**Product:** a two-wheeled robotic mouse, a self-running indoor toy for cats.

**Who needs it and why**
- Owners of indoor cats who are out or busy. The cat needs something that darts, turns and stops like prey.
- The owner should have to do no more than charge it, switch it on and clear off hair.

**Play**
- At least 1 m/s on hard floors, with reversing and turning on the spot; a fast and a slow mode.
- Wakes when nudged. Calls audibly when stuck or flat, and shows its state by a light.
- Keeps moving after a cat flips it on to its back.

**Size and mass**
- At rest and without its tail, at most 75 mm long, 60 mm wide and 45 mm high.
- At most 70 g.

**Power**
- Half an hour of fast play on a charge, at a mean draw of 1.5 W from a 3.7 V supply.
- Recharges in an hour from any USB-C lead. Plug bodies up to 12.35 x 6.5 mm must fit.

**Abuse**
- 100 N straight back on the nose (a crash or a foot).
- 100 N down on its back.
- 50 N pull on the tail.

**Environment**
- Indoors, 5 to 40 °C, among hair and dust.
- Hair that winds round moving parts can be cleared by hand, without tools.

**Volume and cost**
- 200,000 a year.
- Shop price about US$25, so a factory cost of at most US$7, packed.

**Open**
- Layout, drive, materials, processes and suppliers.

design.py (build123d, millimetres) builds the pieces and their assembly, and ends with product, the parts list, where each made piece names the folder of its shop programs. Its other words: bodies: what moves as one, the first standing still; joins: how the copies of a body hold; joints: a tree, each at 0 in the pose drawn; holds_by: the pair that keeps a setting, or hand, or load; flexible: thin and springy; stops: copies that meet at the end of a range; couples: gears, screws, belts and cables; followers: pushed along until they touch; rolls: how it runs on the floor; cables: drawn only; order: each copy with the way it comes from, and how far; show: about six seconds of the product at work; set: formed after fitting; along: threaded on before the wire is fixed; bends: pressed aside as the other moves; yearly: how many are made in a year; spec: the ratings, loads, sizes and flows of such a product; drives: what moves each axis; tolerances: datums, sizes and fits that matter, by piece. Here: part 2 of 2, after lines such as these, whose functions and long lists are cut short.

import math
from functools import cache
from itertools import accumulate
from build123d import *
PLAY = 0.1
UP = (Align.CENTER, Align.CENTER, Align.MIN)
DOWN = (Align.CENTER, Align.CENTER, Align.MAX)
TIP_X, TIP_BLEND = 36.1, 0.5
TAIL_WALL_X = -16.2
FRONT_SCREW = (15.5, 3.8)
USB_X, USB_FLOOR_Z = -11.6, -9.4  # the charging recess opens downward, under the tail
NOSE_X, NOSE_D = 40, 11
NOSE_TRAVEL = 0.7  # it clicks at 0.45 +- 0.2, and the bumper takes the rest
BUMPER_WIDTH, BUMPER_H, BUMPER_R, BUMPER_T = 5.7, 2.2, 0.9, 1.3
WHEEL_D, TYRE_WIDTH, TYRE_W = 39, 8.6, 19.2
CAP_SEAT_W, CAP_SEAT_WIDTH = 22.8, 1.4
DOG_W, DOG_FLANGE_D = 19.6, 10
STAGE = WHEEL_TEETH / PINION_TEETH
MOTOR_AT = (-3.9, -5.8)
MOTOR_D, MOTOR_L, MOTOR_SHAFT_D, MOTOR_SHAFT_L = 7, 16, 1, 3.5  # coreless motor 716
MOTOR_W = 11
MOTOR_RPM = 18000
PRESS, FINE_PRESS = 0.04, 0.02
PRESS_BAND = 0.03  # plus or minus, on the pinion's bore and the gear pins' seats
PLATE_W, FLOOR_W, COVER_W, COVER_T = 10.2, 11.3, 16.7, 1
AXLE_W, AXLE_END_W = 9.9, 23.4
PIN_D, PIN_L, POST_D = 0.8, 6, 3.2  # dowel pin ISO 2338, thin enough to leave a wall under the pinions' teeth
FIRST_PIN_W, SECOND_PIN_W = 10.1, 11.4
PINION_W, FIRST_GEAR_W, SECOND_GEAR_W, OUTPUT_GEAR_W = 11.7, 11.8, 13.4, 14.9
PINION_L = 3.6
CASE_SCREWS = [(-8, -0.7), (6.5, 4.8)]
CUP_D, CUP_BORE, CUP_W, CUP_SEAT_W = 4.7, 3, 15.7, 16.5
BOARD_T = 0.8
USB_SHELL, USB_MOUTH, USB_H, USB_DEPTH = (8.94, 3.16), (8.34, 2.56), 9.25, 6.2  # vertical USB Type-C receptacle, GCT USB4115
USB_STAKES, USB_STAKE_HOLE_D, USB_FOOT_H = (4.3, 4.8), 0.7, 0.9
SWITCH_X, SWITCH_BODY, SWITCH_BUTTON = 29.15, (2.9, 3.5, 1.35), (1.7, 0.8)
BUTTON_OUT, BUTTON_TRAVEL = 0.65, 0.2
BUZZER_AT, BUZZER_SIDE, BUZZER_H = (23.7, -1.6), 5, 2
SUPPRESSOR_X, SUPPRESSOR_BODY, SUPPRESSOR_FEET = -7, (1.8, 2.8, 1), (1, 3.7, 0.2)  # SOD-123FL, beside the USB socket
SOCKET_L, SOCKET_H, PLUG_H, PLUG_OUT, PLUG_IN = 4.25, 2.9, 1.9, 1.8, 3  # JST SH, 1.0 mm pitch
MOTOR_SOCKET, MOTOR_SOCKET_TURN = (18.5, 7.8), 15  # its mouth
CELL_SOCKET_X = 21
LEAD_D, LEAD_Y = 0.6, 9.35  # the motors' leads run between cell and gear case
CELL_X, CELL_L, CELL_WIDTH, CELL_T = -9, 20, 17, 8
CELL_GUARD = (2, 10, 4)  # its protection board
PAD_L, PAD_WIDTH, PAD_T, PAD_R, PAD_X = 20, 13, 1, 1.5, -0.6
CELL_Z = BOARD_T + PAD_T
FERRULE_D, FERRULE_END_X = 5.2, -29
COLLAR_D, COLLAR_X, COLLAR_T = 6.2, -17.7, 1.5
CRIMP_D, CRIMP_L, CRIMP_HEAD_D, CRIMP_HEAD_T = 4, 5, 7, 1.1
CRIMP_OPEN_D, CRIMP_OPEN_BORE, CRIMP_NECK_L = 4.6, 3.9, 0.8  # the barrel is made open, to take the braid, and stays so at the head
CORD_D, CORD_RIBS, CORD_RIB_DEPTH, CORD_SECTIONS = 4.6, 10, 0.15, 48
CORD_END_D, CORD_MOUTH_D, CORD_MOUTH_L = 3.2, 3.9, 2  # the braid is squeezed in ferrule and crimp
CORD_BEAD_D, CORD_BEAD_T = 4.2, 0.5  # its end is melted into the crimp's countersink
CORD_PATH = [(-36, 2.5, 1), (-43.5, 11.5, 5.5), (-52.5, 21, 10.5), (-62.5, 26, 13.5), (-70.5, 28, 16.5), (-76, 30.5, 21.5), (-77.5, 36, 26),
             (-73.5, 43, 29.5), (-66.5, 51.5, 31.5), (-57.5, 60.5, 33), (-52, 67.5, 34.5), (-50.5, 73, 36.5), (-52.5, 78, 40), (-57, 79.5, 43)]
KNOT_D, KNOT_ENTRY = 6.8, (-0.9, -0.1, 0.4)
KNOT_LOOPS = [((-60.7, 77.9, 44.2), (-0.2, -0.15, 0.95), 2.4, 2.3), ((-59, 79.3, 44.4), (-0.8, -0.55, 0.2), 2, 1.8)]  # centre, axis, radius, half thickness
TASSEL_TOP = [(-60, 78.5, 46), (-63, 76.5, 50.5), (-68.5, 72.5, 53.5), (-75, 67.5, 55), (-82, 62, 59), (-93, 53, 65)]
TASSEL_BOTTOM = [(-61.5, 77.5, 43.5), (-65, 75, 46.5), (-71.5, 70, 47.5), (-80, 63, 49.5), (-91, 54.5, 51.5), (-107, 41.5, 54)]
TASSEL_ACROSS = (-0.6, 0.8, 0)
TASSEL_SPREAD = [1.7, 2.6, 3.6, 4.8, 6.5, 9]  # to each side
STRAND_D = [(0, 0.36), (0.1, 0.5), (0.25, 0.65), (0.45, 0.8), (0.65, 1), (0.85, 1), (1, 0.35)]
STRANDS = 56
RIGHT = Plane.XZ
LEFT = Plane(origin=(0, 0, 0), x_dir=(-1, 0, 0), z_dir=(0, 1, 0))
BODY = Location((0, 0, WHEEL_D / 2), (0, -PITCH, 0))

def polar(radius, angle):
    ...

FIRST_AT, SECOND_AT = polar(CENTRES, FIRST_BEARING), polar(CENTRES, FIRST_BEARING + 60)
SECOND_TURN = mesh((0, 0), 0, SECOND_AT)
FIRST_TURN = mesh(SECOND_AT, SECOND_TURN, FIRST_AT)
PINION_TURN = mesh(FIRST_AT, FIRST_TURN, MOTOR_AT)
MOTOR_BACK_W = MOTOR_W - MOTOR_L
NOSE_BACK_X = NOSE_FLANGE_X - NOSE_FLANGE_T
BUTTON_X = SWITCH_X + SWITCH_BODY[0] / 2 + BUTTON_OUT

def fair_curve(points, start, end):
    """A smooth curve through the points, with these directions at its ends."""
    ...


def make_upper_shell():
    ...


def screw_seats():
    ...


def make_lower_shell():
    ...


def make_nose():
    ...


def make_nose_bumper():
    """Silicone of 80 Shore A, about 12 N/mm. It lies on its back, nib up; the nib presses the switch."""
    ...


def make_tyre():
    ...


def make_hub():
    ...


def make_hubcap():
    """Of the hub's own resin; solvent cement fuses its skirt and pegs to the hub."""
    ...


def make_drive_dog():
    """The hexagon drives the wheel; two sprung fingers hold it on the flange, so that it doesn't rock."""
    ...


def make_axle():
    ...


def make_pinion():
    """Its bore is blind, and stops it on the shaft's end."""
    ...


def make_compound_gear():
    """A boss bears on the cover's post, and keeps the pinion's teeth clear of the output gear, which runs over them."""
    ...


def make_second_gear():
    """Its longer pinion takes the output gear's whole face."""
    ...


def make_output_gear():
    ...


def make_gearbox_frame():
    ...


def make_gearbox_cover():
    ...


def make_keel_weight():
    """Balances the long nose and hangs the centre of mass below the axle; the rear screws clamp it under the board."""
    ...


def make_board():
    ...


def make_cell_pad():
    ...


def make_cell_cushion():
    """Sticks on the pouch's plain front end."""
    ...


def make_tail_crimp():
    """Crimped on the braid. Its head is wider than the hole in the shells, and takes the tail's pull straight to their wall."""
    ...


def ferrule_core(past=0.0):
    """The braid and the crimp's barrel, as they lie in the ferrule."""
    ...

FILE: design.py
def make_ferrule():
    """A soft sleeve, moulded over braid and crimp, along x as in the body. It bends with the tail and carries none of its pull;
    between its collar and the crimp's head it grips the shells' wall like a grommet."""
    with BuildPart() as ferrule:
        with BuildSketch() as profile:
            Polygon((FERRULE_END_X, 0), (TAIL_WALL_X, 0), (TAIL_WALL_X, FERRULE_D / 2), (COLLAR_X, FERRULE_D / 2), (COLLAR_X, COLLAR_D / 2),
                    (COLLAR_X - COLLAR_T, COLLAR_D / 2), (COLLAR_X - COLLAR_T, FERRULE_D / 2), (FERRULE_END_X, FERRULE_D / 2), align=None)
            fillet(profile.vertices().group_by(Axis.Y)[-1].sort_by(Axis.X)[0], 0.45)
        revolve(axis=Axis.X)
        add(ferrule_core(), mode=Mode.SUBTRACT)
    return ferrule.part


def cord_end(past=0.0):
    """The squeezed braid, which swells again in the ferrule's mouth, and the bead on its end."""
    mouth, squeezed, tip = CORD_MOUTH_D / 2, CORD_END_D / 2, TAIL_WALL_X + CRIMP_HEAD_T
    with BuildPart() as end:
        with BuildSketch():
            Polygon((FERRULE_END_X - past, 0), (tip, 0), (tip, CORD_BEAD_D / 2), (tip - CORD_BEAD_T, CRIMP_OPEN_BORE / 2), (TAIL_WALL_X, CRIMP_OPEN_BORE / 2),
                    (TAIL_WALL_X - CRIMP_NECK_L, squeezed), (FERRULE_END_X + CORD_MOUTH_L, squeezed), (FERRULE_END_X + CORD_MOUTH_L / 4, mouth),
                    (FERRULE_END_X - past, mouth), align=None)
        revolve(axis=Axis.X)
    return end.part


def braid(radius, depth=CORD_RIB_DEPTH):
    """Section of the cord, with the ribs of its braid."""
    step = 360 / CORD_RIBS
    with BuildSketch() as section:
        with BuildLine():
            for k in range(CORD_RIBS):
                ThreePointArc(polar(radius - depth, k * step), polar(radius, (k + 0.5) * step), polar(radius - depth, (k + 1) * step))
        make_face()
    return section.sketch


def make_tail_cord():
    path = fair_curve([(FERRULE_END_X, 0, 0), *CORD_PATH], (-1, 0, 0), KNOT_ENTRY)
    section, across, sections = braid(CORD_D / 2), Vector(0, 0, 1), []
    for k in range(CORD_SECTIONS + 1):
        along = path % (k / CORD_SECTIONS)
        across -= along * across.dot(along)
        sections.append(Plane(path @ (k / CORD_SECTIONS), x_dir=across, z_dir=along) * section)
    with BuildPart() as cord:
        loft(sections)
        add(cord_end())
    return cord.part


def make_tail_knot():
    """Two loops drawn tight; the cord runs in at one side and the fibres come out at the other."""
    with BuildPart() as knot:
        for centre, axis, radius, half in KNOT_LOOPS:
            with Locations(Plane(centre, z_dir=axis)):
                Torus(radius, half)
        with Locations(KNOT_LOOPS[0][0]):
            Sphere(KNOT_D / 2)
        with Locations(Plane(CORD_PATH[-1], z_dir=KNOT_ENTRY)):
            Cylinder(CORD_D / 2 + PLAY, CORD_D, align=DOWN, mode=Mode.SUBTRACT)
        with Locations(tassel_root()):
            Cylinder(TASSEL_SPREAD[0] + 0.4, CORD_D, align=UP, mode=Mode.SUBTRACT)
    return knot.part


def tassel_root():
    """The plane in the knot from which the fibres spring."""
    first, second = ((Vector(top) + Vector(bottom)) / 2 for top, bottom in zip(TASSEL_TOP[:2], TASSEL_BOTTOM))
    return Plane(first, x_dir=Vector(TASSEL_ACROSS).cross(second - first).cross(second - first) * -1, z_dir=second - first)


def make_tassel():
    """The cord's end beyond the knot, combed out into a fan."""
    root, strands = tassel_root(), []
    for k in range(STRANDS):
        across, up = polar(math.sqrt((k + 0.5) / STRANDS), 137.5 * k)
        rise = math.sin(up * math.pi / 2)
        guide = [root.from_local_coords(Vector(across, -up) * TASSEL_SPREAD[0])]
        for top, bottom, spread in zip(map(Vector, TASSEL_TOP[1:]), map(Vector, TASSEL_BOTTOM[1:]), TASSEL_SPREAD[1:]):
            guide.append((top + bottom) / 2 + (top - bottom) / 2 * (rise + up) / 2 + Vector(TASSEL_ACROSS) * spread * across)
        line = fair_curve(guide, root.z_dir, guide[-1] - guide[-2])
        reach = 1 - k * 7 % 5 * 0.025
        rings = [Wire.make_circle(d / 2, Plane(line @ (t * reach), z_dir=line % (t * reach))) for t, d in STRAND_D]
        strands.append(Solid.make_loft(rings))
    return Part(strands)


def make_motor_can():
    with BuildPart() as can:
        Cylinder(MOTOR_D / 2, MOTOR_L, align=DOWN)
        fillet(can.edges().filter_by(GeomType.CIRCLE), 0.3)
        Cylinder(1.25, 0.5, align=UP)
        with Locations((0, 0, -MOTOR_L)):
            Cylinder(MOTOR_D / 2 - 0.8, 0.4, align=UP, mode=Mode.SUBTRACT)
        with Locations((0, 0, 0.5)):
            Hole(MOTOR_SHAFT_D / 2 + 0.03, MOTOR_L - 1.5)
    return can.part


def make_motor_shaft():
    with BuildPart() as shaft:
        with Locations((0, 0, MOTOR_SHAFT_L)):
            Cylinder(MOTOR_SHAFT_D / 2, MOTOR_SHAFT_L + MOTOR_L - 2.1, align=DOWN)
        chamfer(shaft.edges().group_by(Axis.Z)[-1], 0.1)
    return shaft.part


def make_gear_pin():
    with BuildPart() as pin:
        Cylinder(PIN_D / 2, PIN_L, align=UP)
        chamfer(pin.edges().filter_by(GeomType.CIRCLE), PIN_D / 10)
    return pin.part


def tapping_screw(d, length, head_d, head_h):
    with BuildPart() as screw:
        Cylinder(head_d / 2, head_h, align=UP)
        fillet(screw.edges().group_by(Axis.Z)[-1], head_h * 0.45)
        with BuildSketch(Plane.XZ):
            Polygon((0, 0), (0, -length), (0.15, -length), (d / 2, 0.8 * d - length), (d / 2, 0), align=None)
        revolve()
        with BuildSketch(Plane.XY.offset(head_h)):
            Rectangle(head_d * 0.55, d * 0.25)
            Rectangle(d * 0.25, head_d * 0.55)
        extrude(amount=-head_h / 2, mode=Mode.SUBTRACT)
    return screw.part


def make_front_screw():
    return tapping_screw(1.7, 6, 3.2, 1.4)


def make_rear_screw():
    return tapping_screw(1.7, 12, 3.2, 1.4)


def make_gearbox_screw():
    return tapping_screw(1.4, 4, 2.7, 1.15)


def make_cell():
    """The pouch, with its protection board and thermistor taped on at the rear, where no crash reaches them."""
    with BuildPart() as cell:
        Box(CELL_L, CELL_WIDTH, CELL_T, align=(Align.MIN, Align.CENTER, Align.MIN))
        fillet(cell.edges().filter_by(Axis.X), 1.5)
        fillet(cell.faces().filter_by(Axis.X).edges(), 0.7)
        with Locations((0, 0, 1)):
            Box(*CELL_GUARD, align=(Align.MAX, Align.CENTER, Align.MIN))
        fillet(cell.faces().sort_by(Axis.X)[0].edges(), 0.5)
    return cell.part


def make_usb_socket():
    """Hangs under the board, mouth down, on four short stakes that are soldered in its holes and stay below its top face."""
    with BuildPart() as socket:
        with BuildSketch():
            SlotOverall(*USB_SHELL, rotation=90)
        extrude(amount=-USB_H)
        with GridLocations(0, USB_STAKES[1], 1, 2):
            Box(USB_STAKES[0] + 0.3, 1, USB_FOOT_H, align=DOWN)
        with GridLocations(*USB_STAKES, 2, 2):
            Box(0.3, 0.5, BOARD_T - PLAY, align=UP)
        with BuildSketch(Plane.XY.offset(-USB_H)):
            SlotOverall(*USB_MOUTH, rotation=90)
        extrude(amount=USB_DEPTH, mode=Mode.SUBTRACT)
        # The tongue
        with Locations((0, 0, USB_DEPTH - USB_H)):
            Box(0.7, 6.7, 4.5, align=DOWN)
    return socket.part


def make_switch_body():
    length, width, height = SWITCH_BODY
    with BuildPart() as body:
        Box(length, width, height, align=DOWN)
        with GridLocations(1.44, width + 0.6, 2, 2):
            Box(0.6, 0.6, 0.15, align=DOWN)
        with Locations((length / 2, 0, -height / 2)):
            Box(2 * (1 + BUTTON_TRAVEL), SWITCH_BUTTON[0] + PLAY, SWITCH_BUTTON[1] + PLAY, mode=Mode.SUBTRACT)
    return body.part


def make_switch_button():
    length, _, height = SWITCH_BODY
    with BuildPart() as button:
        with Locations((length / 2 - 1, 0, -height / 2)):
            Box(BUTTON_OUT + 1, *SWITCH_BUTTON, align=(Align.MIN, Align.CENTER, Align.CENTER))
    return button.part


def make_buzzer():
    with BuildPart() as buzzer:
        with BuildSketch():
            RectangleRounded(BUZZER_SIDE, BUZZER_SIDE, 0.4)
        extrude(amount=BUZZER_H)
        with Locations((0, 0, BUZZER_H)):
            Hole(0.5, 0.6)
    return buzzer.part


def make_suppressor():
    """Lies across the USB socket's 5 V, and clamps the ringing when a live cable is plugged in."""
    with BuildPart() as suppressor:
        Box(*SUPPRESSOR_BODY, align=UP)
        Box(*SUPPRESSOR_FEET, align=UP)
    return suppressor.part


def plug_outline(poles, play=0.0):
    """Across a plug, with the two ribs that key it."""
    with BuildSketch() as outline:
        with Locations((0, SOCKET_H / 2)):
            Rectangle(poles + 0.6 + play, PLUG_H + play)
            with Locations((0, -PLUG_H / 4)):
                Rectangle(poles + 1.2 + play, 0.5 + play)
    return outline.sketch


def lead_socket(poles):
    """Stands on z = 0, with its mouth at x = 0, facing -x."""
    with BuildPart() as socket:
        Box(SOCKET_L, poles + 2, SOCKET_H, align=(Align.MIN, Align.CENTER, Align.MIN))
        extrude(Plane.YZ * plug_outline(poles, -0.02), amount=PLUG_IN, dir=(1, 0, 0), mode=Mode.SUBTRACT)
        with Locations((SOCKET_L, 0, 0)):
            with GridLocations(0, 1, 1, poles):
                Box(0.7, 0.25, 0.2, align=(Align.MIN, Align.CENTER, Align.MIN))
    return socket.part


def lead_plug(poles):
    with BuildPart() as plug:
        extrude(Plane.YZ.offset(-PLUG_OUT) * plug_outline(poles), amount=PLUG_OUT + PLUG_IN, dir=(1, 0, 0))
        with Locations((-PLUG_OUT, 0, SOCKET_H / 2)):
            Box(0.8, poles + 1.8, PLUG_H + 0.6, align=(Align.MIN, Align.CENTER, Align.CENTER))
    return plug.part


def make_motor_socket():
    return lead_socket(2)


def make_motor_plug():
    return lead_plug(2)


def make_cell_socket():
    return lead_socket(3)


def make_cell_plug():
    return lead_plug(3)


def in_body(x=0.0, y=0.0, z=0.0, roll=0):
    return BODY * Location((x, y, z), (roll, 0, 0))


def motor_socket_place(side):
    """On top of the board, along its tapering edge."""
    return Location((MOTOR_SOCKET[0], side * MOTOR_SOCKET[1], BOARD_T), (0, 0, -side * MOTOR_SOCKET_TURN))


def both_sides(w, at=(0, 0), turn=0.0):
    """The same place in the right and in the left drive."""
    return [BODY * side.location * Location((*at, w), (0, 0, turn)) for side in (RIGHT, LEFT)]

if __name__ == "__main__":
    tyre, hub, hubcap, dog, axle = make_tyre(), make_hub(), make_hubcap(), make_drive_dog(), make_axle()
    pinion, compound_gear, second_gear, output_gear, gear_pin = make_pinion(), make_compound_gear(), make_second_gear(), make_output_gear(), make_gear_pin()
    cover, motor_can, motor_shaft = make_gearbox_cover(), make_motor_can(), make_motor_shaft()
    front_screw, rear_screw, gearbox_screw = make_front_screw(), make_rear_screw(), make_gearbox_screw()
    motor_socket, motor_plug = make_motor_socket(), make_motor_plug()
    motor_sockets = [BODY * motor_socket_place(side) for side in (1, -1)]
    assembly = Compound(children=[
        in_body() * make_lower_shell(),  # Lower shell-1
        in_body() * make_upper_shell(),  # Upper shell-1
        in_body(NOSE_X) * make_nose(),  # Nose-1
        in_body(NOSE_BACK_X + BUMPER_T) * Rot(0, -90, 0) * make_nose_bumper(),  # Nose bumper-1
        in_body() * make_ferrule(),  # Tail ferrule-1
        in_body(TAIL_WALL_X) * Rot(0, 90, 0) * make_tail_crimp(),  # Tail crimp-1
        in_body() * make_tail_cord(),  # Tail cord-1
        in_body() * make_tail_knot(),  # Tail knot-1
        in_body() * make_tassel(),  # Tassel-1
        in_body() * make_keel_weight(),  # Keel weight-1
        in_body() * make_gearbox_frame(),  # Gearbox frame-1
        *[place * cover for place in both_sides(COVER_W)],  # Gearbox cover
        *[place * gearbox_screw for at in CASE_SCREWS for place in both_sides(CUP_SEAT_W, at)],  # Gearbox screw
        *[place * motor_can for place in both_sides(MOTOR_W, MOTOR_AT)],  # Motor
        *[place * motor_shaft for place in both_sides(MOTOR_W, MOTOR_AT)],  # Motor shaft
        *[place * pinion for place in both_sides(PINION_W, MOTOR_AT, PINION_TURN)],  # Pinion
        *[place * gear_pin for place in both_sides(FIRST_PIN_W, FIRST_AT) + both_sides(SECOND_PIN_W, SECOND_AT)],  # Gear pin
        *[place * compound_gear for place in both_sides(FIRST_GEAR_W, FIRST_AT, FIRST_TURN)],  # Compound gear
        *[place * second_gear for place in both_sides(SECOND_GEAR_W, SECOND_AT, SECOND_TURN)],  # Second gear
        *[place * output_gear for place in both_sides(OUTPUT_GEAR_W)],  # Output gear
        *[place * axle for place in both_sides(AXLE_W)],  # Axle
        *[place * dog for place in both_sides(DOG_W)],  # Drive dog
        *[place * hub for place in both_sides(TYRE_W)],  # Hub
        *[place * tyre for place in both_sides(TYRE_W)],  # Tyre
        *[place * hubcap for place in both_sides(CAP_SEAT_W)],  # Hubcap
        in_body() * make_board(),  # Board-1
        in_body(USB_X) * make_usb_socket(),  # USB socket-1
        in_body(SWITCH_X) * make_switch_body(),  # Nose switch-1
        in_body(SWITCH_X) * make_switch_button(),  # Switch button-1
        in_body(*BUZZER_AT, roll=180) * make_buzzer(),  # Buzzer-1
        in_body(SUPPRESSOR_X, roll=180) * make_suppressor(),  # Suppressor-1
        *[place * motor_socket for place in motor_sockets],  # Motor socket
        *[place * motor_plug for place in motor_sockets],  # Motor plug
        in_body(CELL_SOCKET_X, 0, BOARD_T) * make_cell_socket(),  # Cell socket-1
        in_body(CELL_SOCKET_X, 0, BOARD_T) * make_cell_plug(),  # Cell plug-1
        in_body(PAD_X, 0, BOARD_T) * make_cell_pad(),  # Cell pad-1
        in_body(CELL_X, 0, CELL_Z) * make_cell(),  # Cell-1
        in_body(CELL_X + CELL_L, 0, CELL_Z + CELL_T / 2) * Rot(0, 90, 0) * make_cell_cushion(),  # Cell cushion-1
        *[in_body(*seat, roll=180) * front_screw for seat in screw_seats()[:2]],  # Front screw
        *[in_body(*seat, roll=180) * rear_screw for seat in screw_seats()[2:]],  # Rear screw
    ])


def at(x, y, z):
    """A point of the body, in the product's frame."""
    return [round(v, 4) for v in (BODY * Pos(x, y, z)).position]


def way(x, y, z):
    return [round(a - b, 4) for a, b in zip(at(x, y, z), at(0, 0, 0))]


FORWARD, BACK, ABOVE, BELOW = way(1, 0, 0), way(-1, 0, 0), way(0, 0, 1), way(0, 0, -1)
SIDES = [("right", 1, -1), ("left", 2, 1)]  # name, number of its copies, sign of y
SHAFTS = [("second gear", SECOND_AT), ("first gear", FIRST_AT), ("rotor", MOTOR_AT)]
MOTOR = f"coreless motor 7 x 16, knurled shaft 1, 3.7 V, {MOTOR_RPM} rpm, 0.3 A and 0.4 mNm at stall, with leads"
SWITCH = "tactile switch 3.5 x 2.9, side push, surface mount, 3 N, travel 0.2"
CORD = "braided polyester cord 4.5, knotted, end combed out"
WHITE, GREEN = "#f4f3f4 plastic", "#9aa11c plastic"


def plug_way(side):
    """The way in which a motor's plug comes out."""
    return (*polar(1, 180 - side * MOTOR_SOCKET_TURN), 0)


def motor_lead(side, lane, finish):
    """From a motor's back up past the board's edge, and forward in a loop that lets the plug be drawn; side: where they come up."""
    x, y = side * MOTOR_AT[0] + lane * 0.4, side * (LEAD_Y - lane * 0.35)
    crown = CELL_Z + CELL_T - 1 - side * 1.5
    plug = (motor_socket_place(side) * Pos(-PLUG_OUT, -side * lane * 0.5, SOCKET_H / 2)).position
    through = [((x, side * (-MOTOR_BACK_W - 0.4), MOTOR_AT[1]), (0, side, 0)), ((x, y, -2), (0, 0, 1)), ((x, y, crown - 3.5), (0, 0, 1)),
               ((x + 3.5, y, crown), (1, 0, 0)), ((CELL_X + CELL_L, y, crown / 2 + 1.5), (1, 0, -crown / 10)), (plug, [-v for v in plug_way(side)])]
    return {"d": LEAD_D, "finish": finish, "through": [["body", at(*p), way(*d)] for p, d in through]}


def cell_lead(y, finish):
    """From the protection board forward over the cell, and down between the front bosses to the plug."""
    x, top = CELL_X - CELL_GUARD[0] / 2, CELL_Z + CELL_T + 1
    through = [((x, y, CELL_Z + 1 + CELL_GUARD[2]), (0, 0, 1)), ((x, y, top - 2.5), (0, 0, 1)), ((x + 2.5, y, top), (1, 0, 0)), ((CELL_X + CELL_L, y, top), (1, 0, 0)),
               ((FRONT_SCREW[0], y, top / 2 + 1), (0.2, 0, -1)), ((CELL_SOCKET_X - PLUG_OUT, y, BOARD_T + SOCKET_H / 2), (1, 0, 0))]
    return {"d": LEAD_D + 0.1, "finish": finish, "through": [["body", at(*p), way(*d)] for p, d in through]}


def press_bore(place, d):
    """The limits of a moulded bore that grips a shaft."""
    return {"at": [round(v, 3) for v in place], "d": round(d, 3), "size": [-PRESS_BAND, PRESS_BAND]}


def put(copies, side, travel):
    return {"put": copies, "from": side, "travel": travel}


def side_groups(name, n, sign):
    out = [0, sign, 0]
    return [{"group": f"{name} motor", "steps": [{"put": [f"Motor-{n}", f"Motor shaft-{n}"]}, put([f"Pinion-{n}"], out, 5)]},
            {"group": f"{name} axle", "steps": [{"put": [f"Axle-{n}"]}, put([f"Output gear-{n}"], [0, -sign, 0], 8)]},
            {"group": f"{name} wheel", "steps": [{"put": [f"Hub-{n}"]}, put([f"Tyre-{n}"], out, 12), put([f"Hubcap-{n}"], out, 6)]}]


def gear_steps(name, n, sign):
    out = [0, sign, 0]
    return [put([f"@{name} motor"], out, 24), put([f"Gear pin-{n}", f"Gear pin-{n + 2}"], out, 8), put([f"Compound gear-{n}"], out, 8),
            put([f"Second gear-{n}"], out, 8), put([f"@{name} axle"], out, 10), put([f"Gearbox cover-{n}"], out, 10),
            put([f"Gearbox screw-{n}", f"Gearbox screw-{n + 2}"], out, 8), put([f"Drive dog-{n}"], out, 6)]


product = {
    "name": "Two-wheeled robotic mouse cat toy",
    "yearly": 200000,
    "pieces": {
        "Lower shell": {"folder": "lower_shell", "material": "ABS", "finish": WHITE},
        "Upper shell": {"folder": "upper_shell", "material": "ABS", "finish": WHITE},
        "Nose": {"folder": "nose", "material": "ABS", "finish": "#a8dcf8 plastic"},  # a translucent grade, in the colour of its lamp
        "Nose bumper": {"folder": "nose_bumper", "material": "silicone", "finish": "white rubber"},
        "Tail ferrule": {"folder": "ferrule", "material": "TPU", "finish": "#ebe8e4 plastic"},
        "Tail crimp": {"folder": "tail_crimp", "material": "brass C260", "finish": "brass", "set": True},
        "Tail cord": {"bought": CORD, "material": "polyester cord", "finish": "#8f961c fabric", "grams": 1.6, "flexible": True},
        "Tail knot": {"bought": CORD, "material": "polyester cord", "finish": "#8f961c fabric", "grams": 0.4, "flexible": True},
        "Tassel": {"bought": CORD, "material": "polyester cord", "finish": "#b4b832 fabric", "grams": 0.6, "flexible": True},
        "Keel weight": {"folder": "keel_weight", "material": "zinc", "finish": "zinc"},
        "Gearbox frame": {"folder": "gearbox_frame", "material": "acetal (POM)", "finish": "black plastic"},
        "Gearbox cover": {"folder": "gearbox_cover", "material": "acetal (POM)", "finish": "black plastic"},
        "Gearbox screw": {"bought": "TAPPING 1.4x4"},
        "Motor": {"bought": MOTOR, "material": "steel, nickel plated", "finish": "nickel", "grams": 2.6},
        "Motor shaft": {"bought": MOTOR, "material": "stainless steel", "finish": "steel", "grams": 0.15},
        "Pinion": {"folder": "pinion", "material": "PA6", "finish": "white plastic"},
        "Gear pin": {"bought": "ISO2338 0.8x6"},
        "Compound gear": {"folder": "compound_gear", "material": "acetal (POM)", "finish": "ivory plastic"},
        "Second gear": {"folder": "second_gear", "material": "PA6", "finish": "white plastic"},
        "Output gear": {"folder": "output_gear", "material": "acetal (POM)", "finish": "ivory plastic"},
        "Axle": {"folder": "axle", "material": "stainless steel 304", "finish": "stainless steel"},
        "Drive dog": {"folder": "drive_dog", "material": "acetal (POM)", "finish": "ivory plastic"},
        "Hub": {"folder": "hub", "material": "ABS", "finish": WHITE},
        "Tyre": {"folder": "tyre", "material": "TPU", "finish": GREEN},
        "Hubcap": {"folder": "hubcap", "material": "ABS", "finish": WHITE},
        "Board": {"folder": "board", "material": "FR4", "finish": "green"},
        "USB socket": {"bought": "USB-C receptacle GCT USB4115, vertical, 9.25 high, 5 V 3 A", "material": "stainless steel", "finish": "steel", "grams": 0.9},
        "Nose switch": {"bought": SWITCH, "material": "pa6", "finish": "steel", "grams": 0.03},
        "Switch button": {"bought": SWITCH, "material": "pom", "finish": "black plastic", "grams": 0.005},
        "Buzzer": {"bought": "magnetic buzzer 5 x 5 x 2, surface mount, 3 V 0.1 A", "material": "pa6", "finish": "black plastic", "grams": 0.1},
        "Suppressor": {"bought": "transient suppressor SMF6.0A, SOD-123FL, standoff 6 V, clamps at 10.3 V", "material": "pa6", "finish": "black plastic", "grams": 0.02},
        "Motor socket": {"bought": "JST SH socket SM02B, 2 pole, 1 A", "material": "pa6", "finish": "ivory plastic", "grams": 0.06},
        "Motor plug": {"bought": "JST SH plug SHR-02V, 2 pole, 1 A", "material": "pa6", "finish": "white plastic", "grams": 0.04},
        "Cell socket": {"bought": "JST SH socket SM03B, 3 pole, 1 A", "material": "pa6", "finish": "ivory plastic", "grams": 0.08},
        "Cell plug": {"bought": "JST SH plug SHR-03V, 3 pole, 1 A", "material": "pa6", "finish": "white plastic", "grams": 0.05},
        "Cell pad": {"folder": "cell_pad", "material": "foam", "finish": "black foam"},
        "Cell cushion": {"folder": "cell_cushion", "material": "foam", "finish": "black foam"},
        "Cell": {"bought": "lithium polymer pouch cell 801720, 3.7 V, 200 mAh, high rate, 10C discharge and 2C charge, with protection board and 10k thermistor",
                 "material": "foil pouch, lithium polymer", "finish": "silver foil", "grams": 5.4},
        "Front screw": {"bought": "TAPPING 1.7x6"},
        "Rear screw": {"bought": "TAPPING 1.7x12"},
    },
    "bodies": {
        "body": ["Lower shell-1"],
        "nose": ["Nose-1", "Nose bumper-1"],
        "button": ["Switch button-1"],
        **{f"{name} {body}": [f"{piece}-{n}" for piece in pieces] for name, n, _ in SIDES for body, pieces in (
            ("wheel", ["Axle", "Output gear", "Drive dog", "Hub", "Tyre", "Hubcap"]), ("second gear", ["Second gear"]),
            ("first gear", ["Compound gear"]), ("rotor", ["Motor shaft", "Pinion"]))},
    },
    "joins": [
        ["Tail crimp-1", "Tail cord-1", "crimp"], ["Tail ferrule-1", "Tail cord-1", "overmould"], ["Tail ferrule-1", "Tail crimp-1", "overmould"],
        ["Nose bumper-1", "Nose-1", "press"],
        ["Cell pad-1", "Board-1", "glue"], ["Cell-1", "Cell pad-1", "glue"], ["Cell cushion-1", "Cell-1", "glue"],  # self-adhesive foam
        *[[f"{kind} plug-{n}", f"{kind} socket-{n}", "press"] for kind, n in (("Cell", 1), ("Motor", 1), ("Motor", 2))],  # friction locks, which unplug by hand
        *[[part, "Board-1", "solder"] for part in ("USB socket-1", "Nose switch-1", "Buzzer-1", "Suppressor-1", "Cell socket-1", "Motor socket-1", "Motor socket-2")],
        *[[f"Gear pin-{n}", "Gearbox frame-1", "press"] for n in range(1, 5)],
        *[[f"Motor-{n}", "Gearbox frame-1", "press"] for n in (1, 2)],
        *[[f"{a}-{n}", f"{b}-{n}", how] for n in (1, 2) for a, b, how in (
            ("Pinion", "Motor shaft", "press"), ("Output gear", "Axle", "press"), ("Drive dog", "Axle", "press"), ("Hub", "Drive dog", "snap"),
            ("Tyre", "Hub", "press"), ("Hubcap", "Hub", "glue"))],
    ],
    "tolerances": {
        "Pinion": {"features": [press_bore((0, 0, PINION_L / 2), MOTOR_SHAFT_D - PRESS)]},
        "Gearbox frame": {"features": [press_bore(side.from_local_coords((*pin_at, w + PIN_D)), PIN_D - FINE_PRESS)
                                       for side in (RIGHT, LEFT) for pin_at, w in ((FIRST_AT, FIRST_PIN_W), (SECOND_AT, SECOND_PIN_W))]},
    },
    "joints": [
        *[{"name": f"{name} {body}", "type": "hinge", "on": "body", "moves": f"{name} {body}", "at": at(-sign * u, sign * w, v), "axis": [0, 1, 0]}
          for name, _, sign in SIDES for body, (u, v), w in [("wheel", (0, 0), TYRE_W), *((*shaft, FLOOR_W) for shaft in SHAFTS)]],
        # The switch's own spring returns the nose, through the bumper
        {"name": "nose", "type": "slide", "on": "body", "moves": "nose", "at": at(TIP_X, 0, 0), "axis": BACK, "range": [0, NOSE_TRAVEL],
         "holds_by": ["Nose bumper-1", "Switch button-1"]},
        {"name": "button", "type": "slide", "on": "body", "moves": "button", "at": at(BUTTON_X, 0, -SWITCH_BODY[2] / 2), "axis": BACK, "range": [0, BUTTON_TRAVEL]},
    ],
    "stops": [{"joint": "nose", "at": 0, "between": ["Nose-1", "Lower shell-1"]}, {"joint": "nose", "at": NOSE_TRAVEL, "between": ["Nose-1", "Upper shell-1"]}],
    "followers": [{"joint": "button", "between": ["Switch button-1", "Nose bumper-1"], "toward": -1}],
    "bends": [["Nose bumper-1", "Switch button-1"]],
    "couples": [{"follows": f"{name} {follows}", "drive": f"{name} {drive}", "ratio": -STAGE, "between": between} for name, n, _ in SIDES for follows, drive, between in (
        ("second gear", "wheel", [f"Second gear-{n}", f"Output gear-{n}"]), ("first gear", "second gear", [f"Compound gear-{n}", f"Second gear-{n}"]),
        ("rotor", "first gear", [f"Pinion-{n}", f"Compound gear-{n}"]))],
    # 0.4 mNm at stall, through 27 to 1 at 65%, gives 7 mNm; 18000 rpm gives 667 rpm and 1.36 m/s
    "drives": [{"joint": f"{name} wheel", "by": [f"Motor-{n}", f"Motor shaft-{n}"], "rated": 0.003, "peak": 0.006, "speed": MOTOR_RPM * 6 / STAGE**3}
               for name, n, _ in SIDES],
    "rolls": {"along": [1, 0, 0], "wheels": [[f"{name} wheel", f"Tyre-{n}"] for name, n, _ in SIDES]},
    # Rails: VBUS, 5 V 0.26 A, from the USB socket to the charger; VBAT, 3.7 V 0.7 A at most, from the cell by the cell plug; +3V3, 10 mA, from the regulator.
    # The suppressor lies across VBUS and clamps it at 10.3 V; the charger's input stands 12 V.
    # Right motor: bridge A, by its red and blue leads to motor plug 1. Left motor: bridge B, by its white and black leads to motor plug 2. Each is limited to 0.3 A.
    # The controller reads each bridge's shunt, and cuts a motor that draws over 0.22 A x its voltage / 3.7 V for 0.5 s.
    # It ramps each start and reversal over 0.3 s, so that the body doesn't vault.
    # Thermistor: the cell's yellow lead, to the charger, which stops below 5 and above 45 C. Accelerometer, nose switch, LED and buzzer sit on the board.
    # The nose switch is on a wake-up pin: a long press puts bridges and controller to sleep, at about 7 uA; knocks under 50 ms are ignored. There are no brakes or encoders.
    # In standby the accelerometer wakes the toy too, at 1 m/s2, for up to 10 uA more; the long press turns that off.
    "cables": [motor_lead(1, -1, "red pvc"), motor_lead(1, 1, "blue pvc"), motor_lead(-1, -1, "white pvc"), motor_lead(-1, 1, "black pvc"),
               cell_lead(1, "red pvc"), cell_lead(0, "yellow pvc"), cell_lead(-1, "black pvc")],
    "order": [
        *[group for side in SIDES for group in side_groups(*side)],
        {"group": "gearbox", "steps": [{"put": ["Gearbox frame-1"]}, *[step for side in SIDES for step in gear_steps(*side)]]},
        {"group": "electronics", "steps": [
            {"put": ["Board-1"]}, put(["USB socket-1", "Buzzer-1", "Suppressor-1"], BELOW, 5), put(["Nose switch-1", "Switch button-1"], BELOW, 5),
            put(["Cell socket-1", "Motor socket-1", "Motor socket-2"], ABOVE, 5), put(["Cell pad-1"], ABOVE, 5)]},
        {"group": "tail", "steps": [{"put": ["Tail cord-1", "Tail knot-1", "Tassel-1"]}, put(["Tail crimp-1"], FORWARD, 7), put(["Tail ferrule-1"], FORWARD, 15)]},
        {"group": "nose", "steps": [{"put": ["Nose-1"]}, put(["Nose bumper-1"], BACK, 4)]},
        {"group": "battery", "steps": [{"put": ["Cell-1"]}, put(["Cell cushion-1"], FORWARD, 5)]},
        {"put": ["Lower shell-1"]},
        put(["Keel weight-1"], ABOVE, 20),
        put(["@gearbox"], ABOVE, 20),  # the motors' leads are laid outward over the gear cases, and their housings clipped on
        put(["@nose"], ABOVE, 12),
        put(["@tail"], ABOVE, 12),
        put(["@electronics"], ABOVE, 20),
        put(["Motor plug-1"], way(*plug_way(1)), 4),
        put(["Motor plug-2"], way(*plug_way(-1)), 4),
        put(["@battery"], ABOVE, 12),
        put(["Cell plug-1"], BACK, 4),
        put(["Upper shell-1"], ABOVE, 20),
        put(["Front screw-1", "Front screw-2", "Rear screw-1", "Rear screw-2"], BELOW, 22),
        *[put([f"@{name} wheel"], [0, sign, 0], 14) for name, _, sign in SIDES],
    ],
    "show": [
        {"move": {"nose": NOSE_TRAVEL}, "seconds": 0.4}, {"move": {"nose": 0}, "light": True, "seconds": 0.4},
        {"move": {"roll": 130}, "seconds": 1.2}, {"move": {"roll": 90}, "seconds": 0.6}, {"move": {"roll": 110}, "seconds": 0.4},
        {"move": {"roll": 70}, "seconds": 0.6}, {"move": {"roll": 200}, "seconds": 1.1}, {"move": {"roll": 0}, "seconds": 1.5},
    ],
    "spec": {"grams": 60, "volts": 3.7, "watts": 1.5, "run_hours": 0.5,
             "loads": [{"on": "Nose-1", "newtons": 100, "way": BACK}, {"on": "Upper shell-1", "newtons": 100, "way": [0, 0, -1]},
                       {"on": "Tail crimp-1", "newtons": 50, "way": BACK}]},  # the limp cord hands its pull to the crimp, with no lever
}
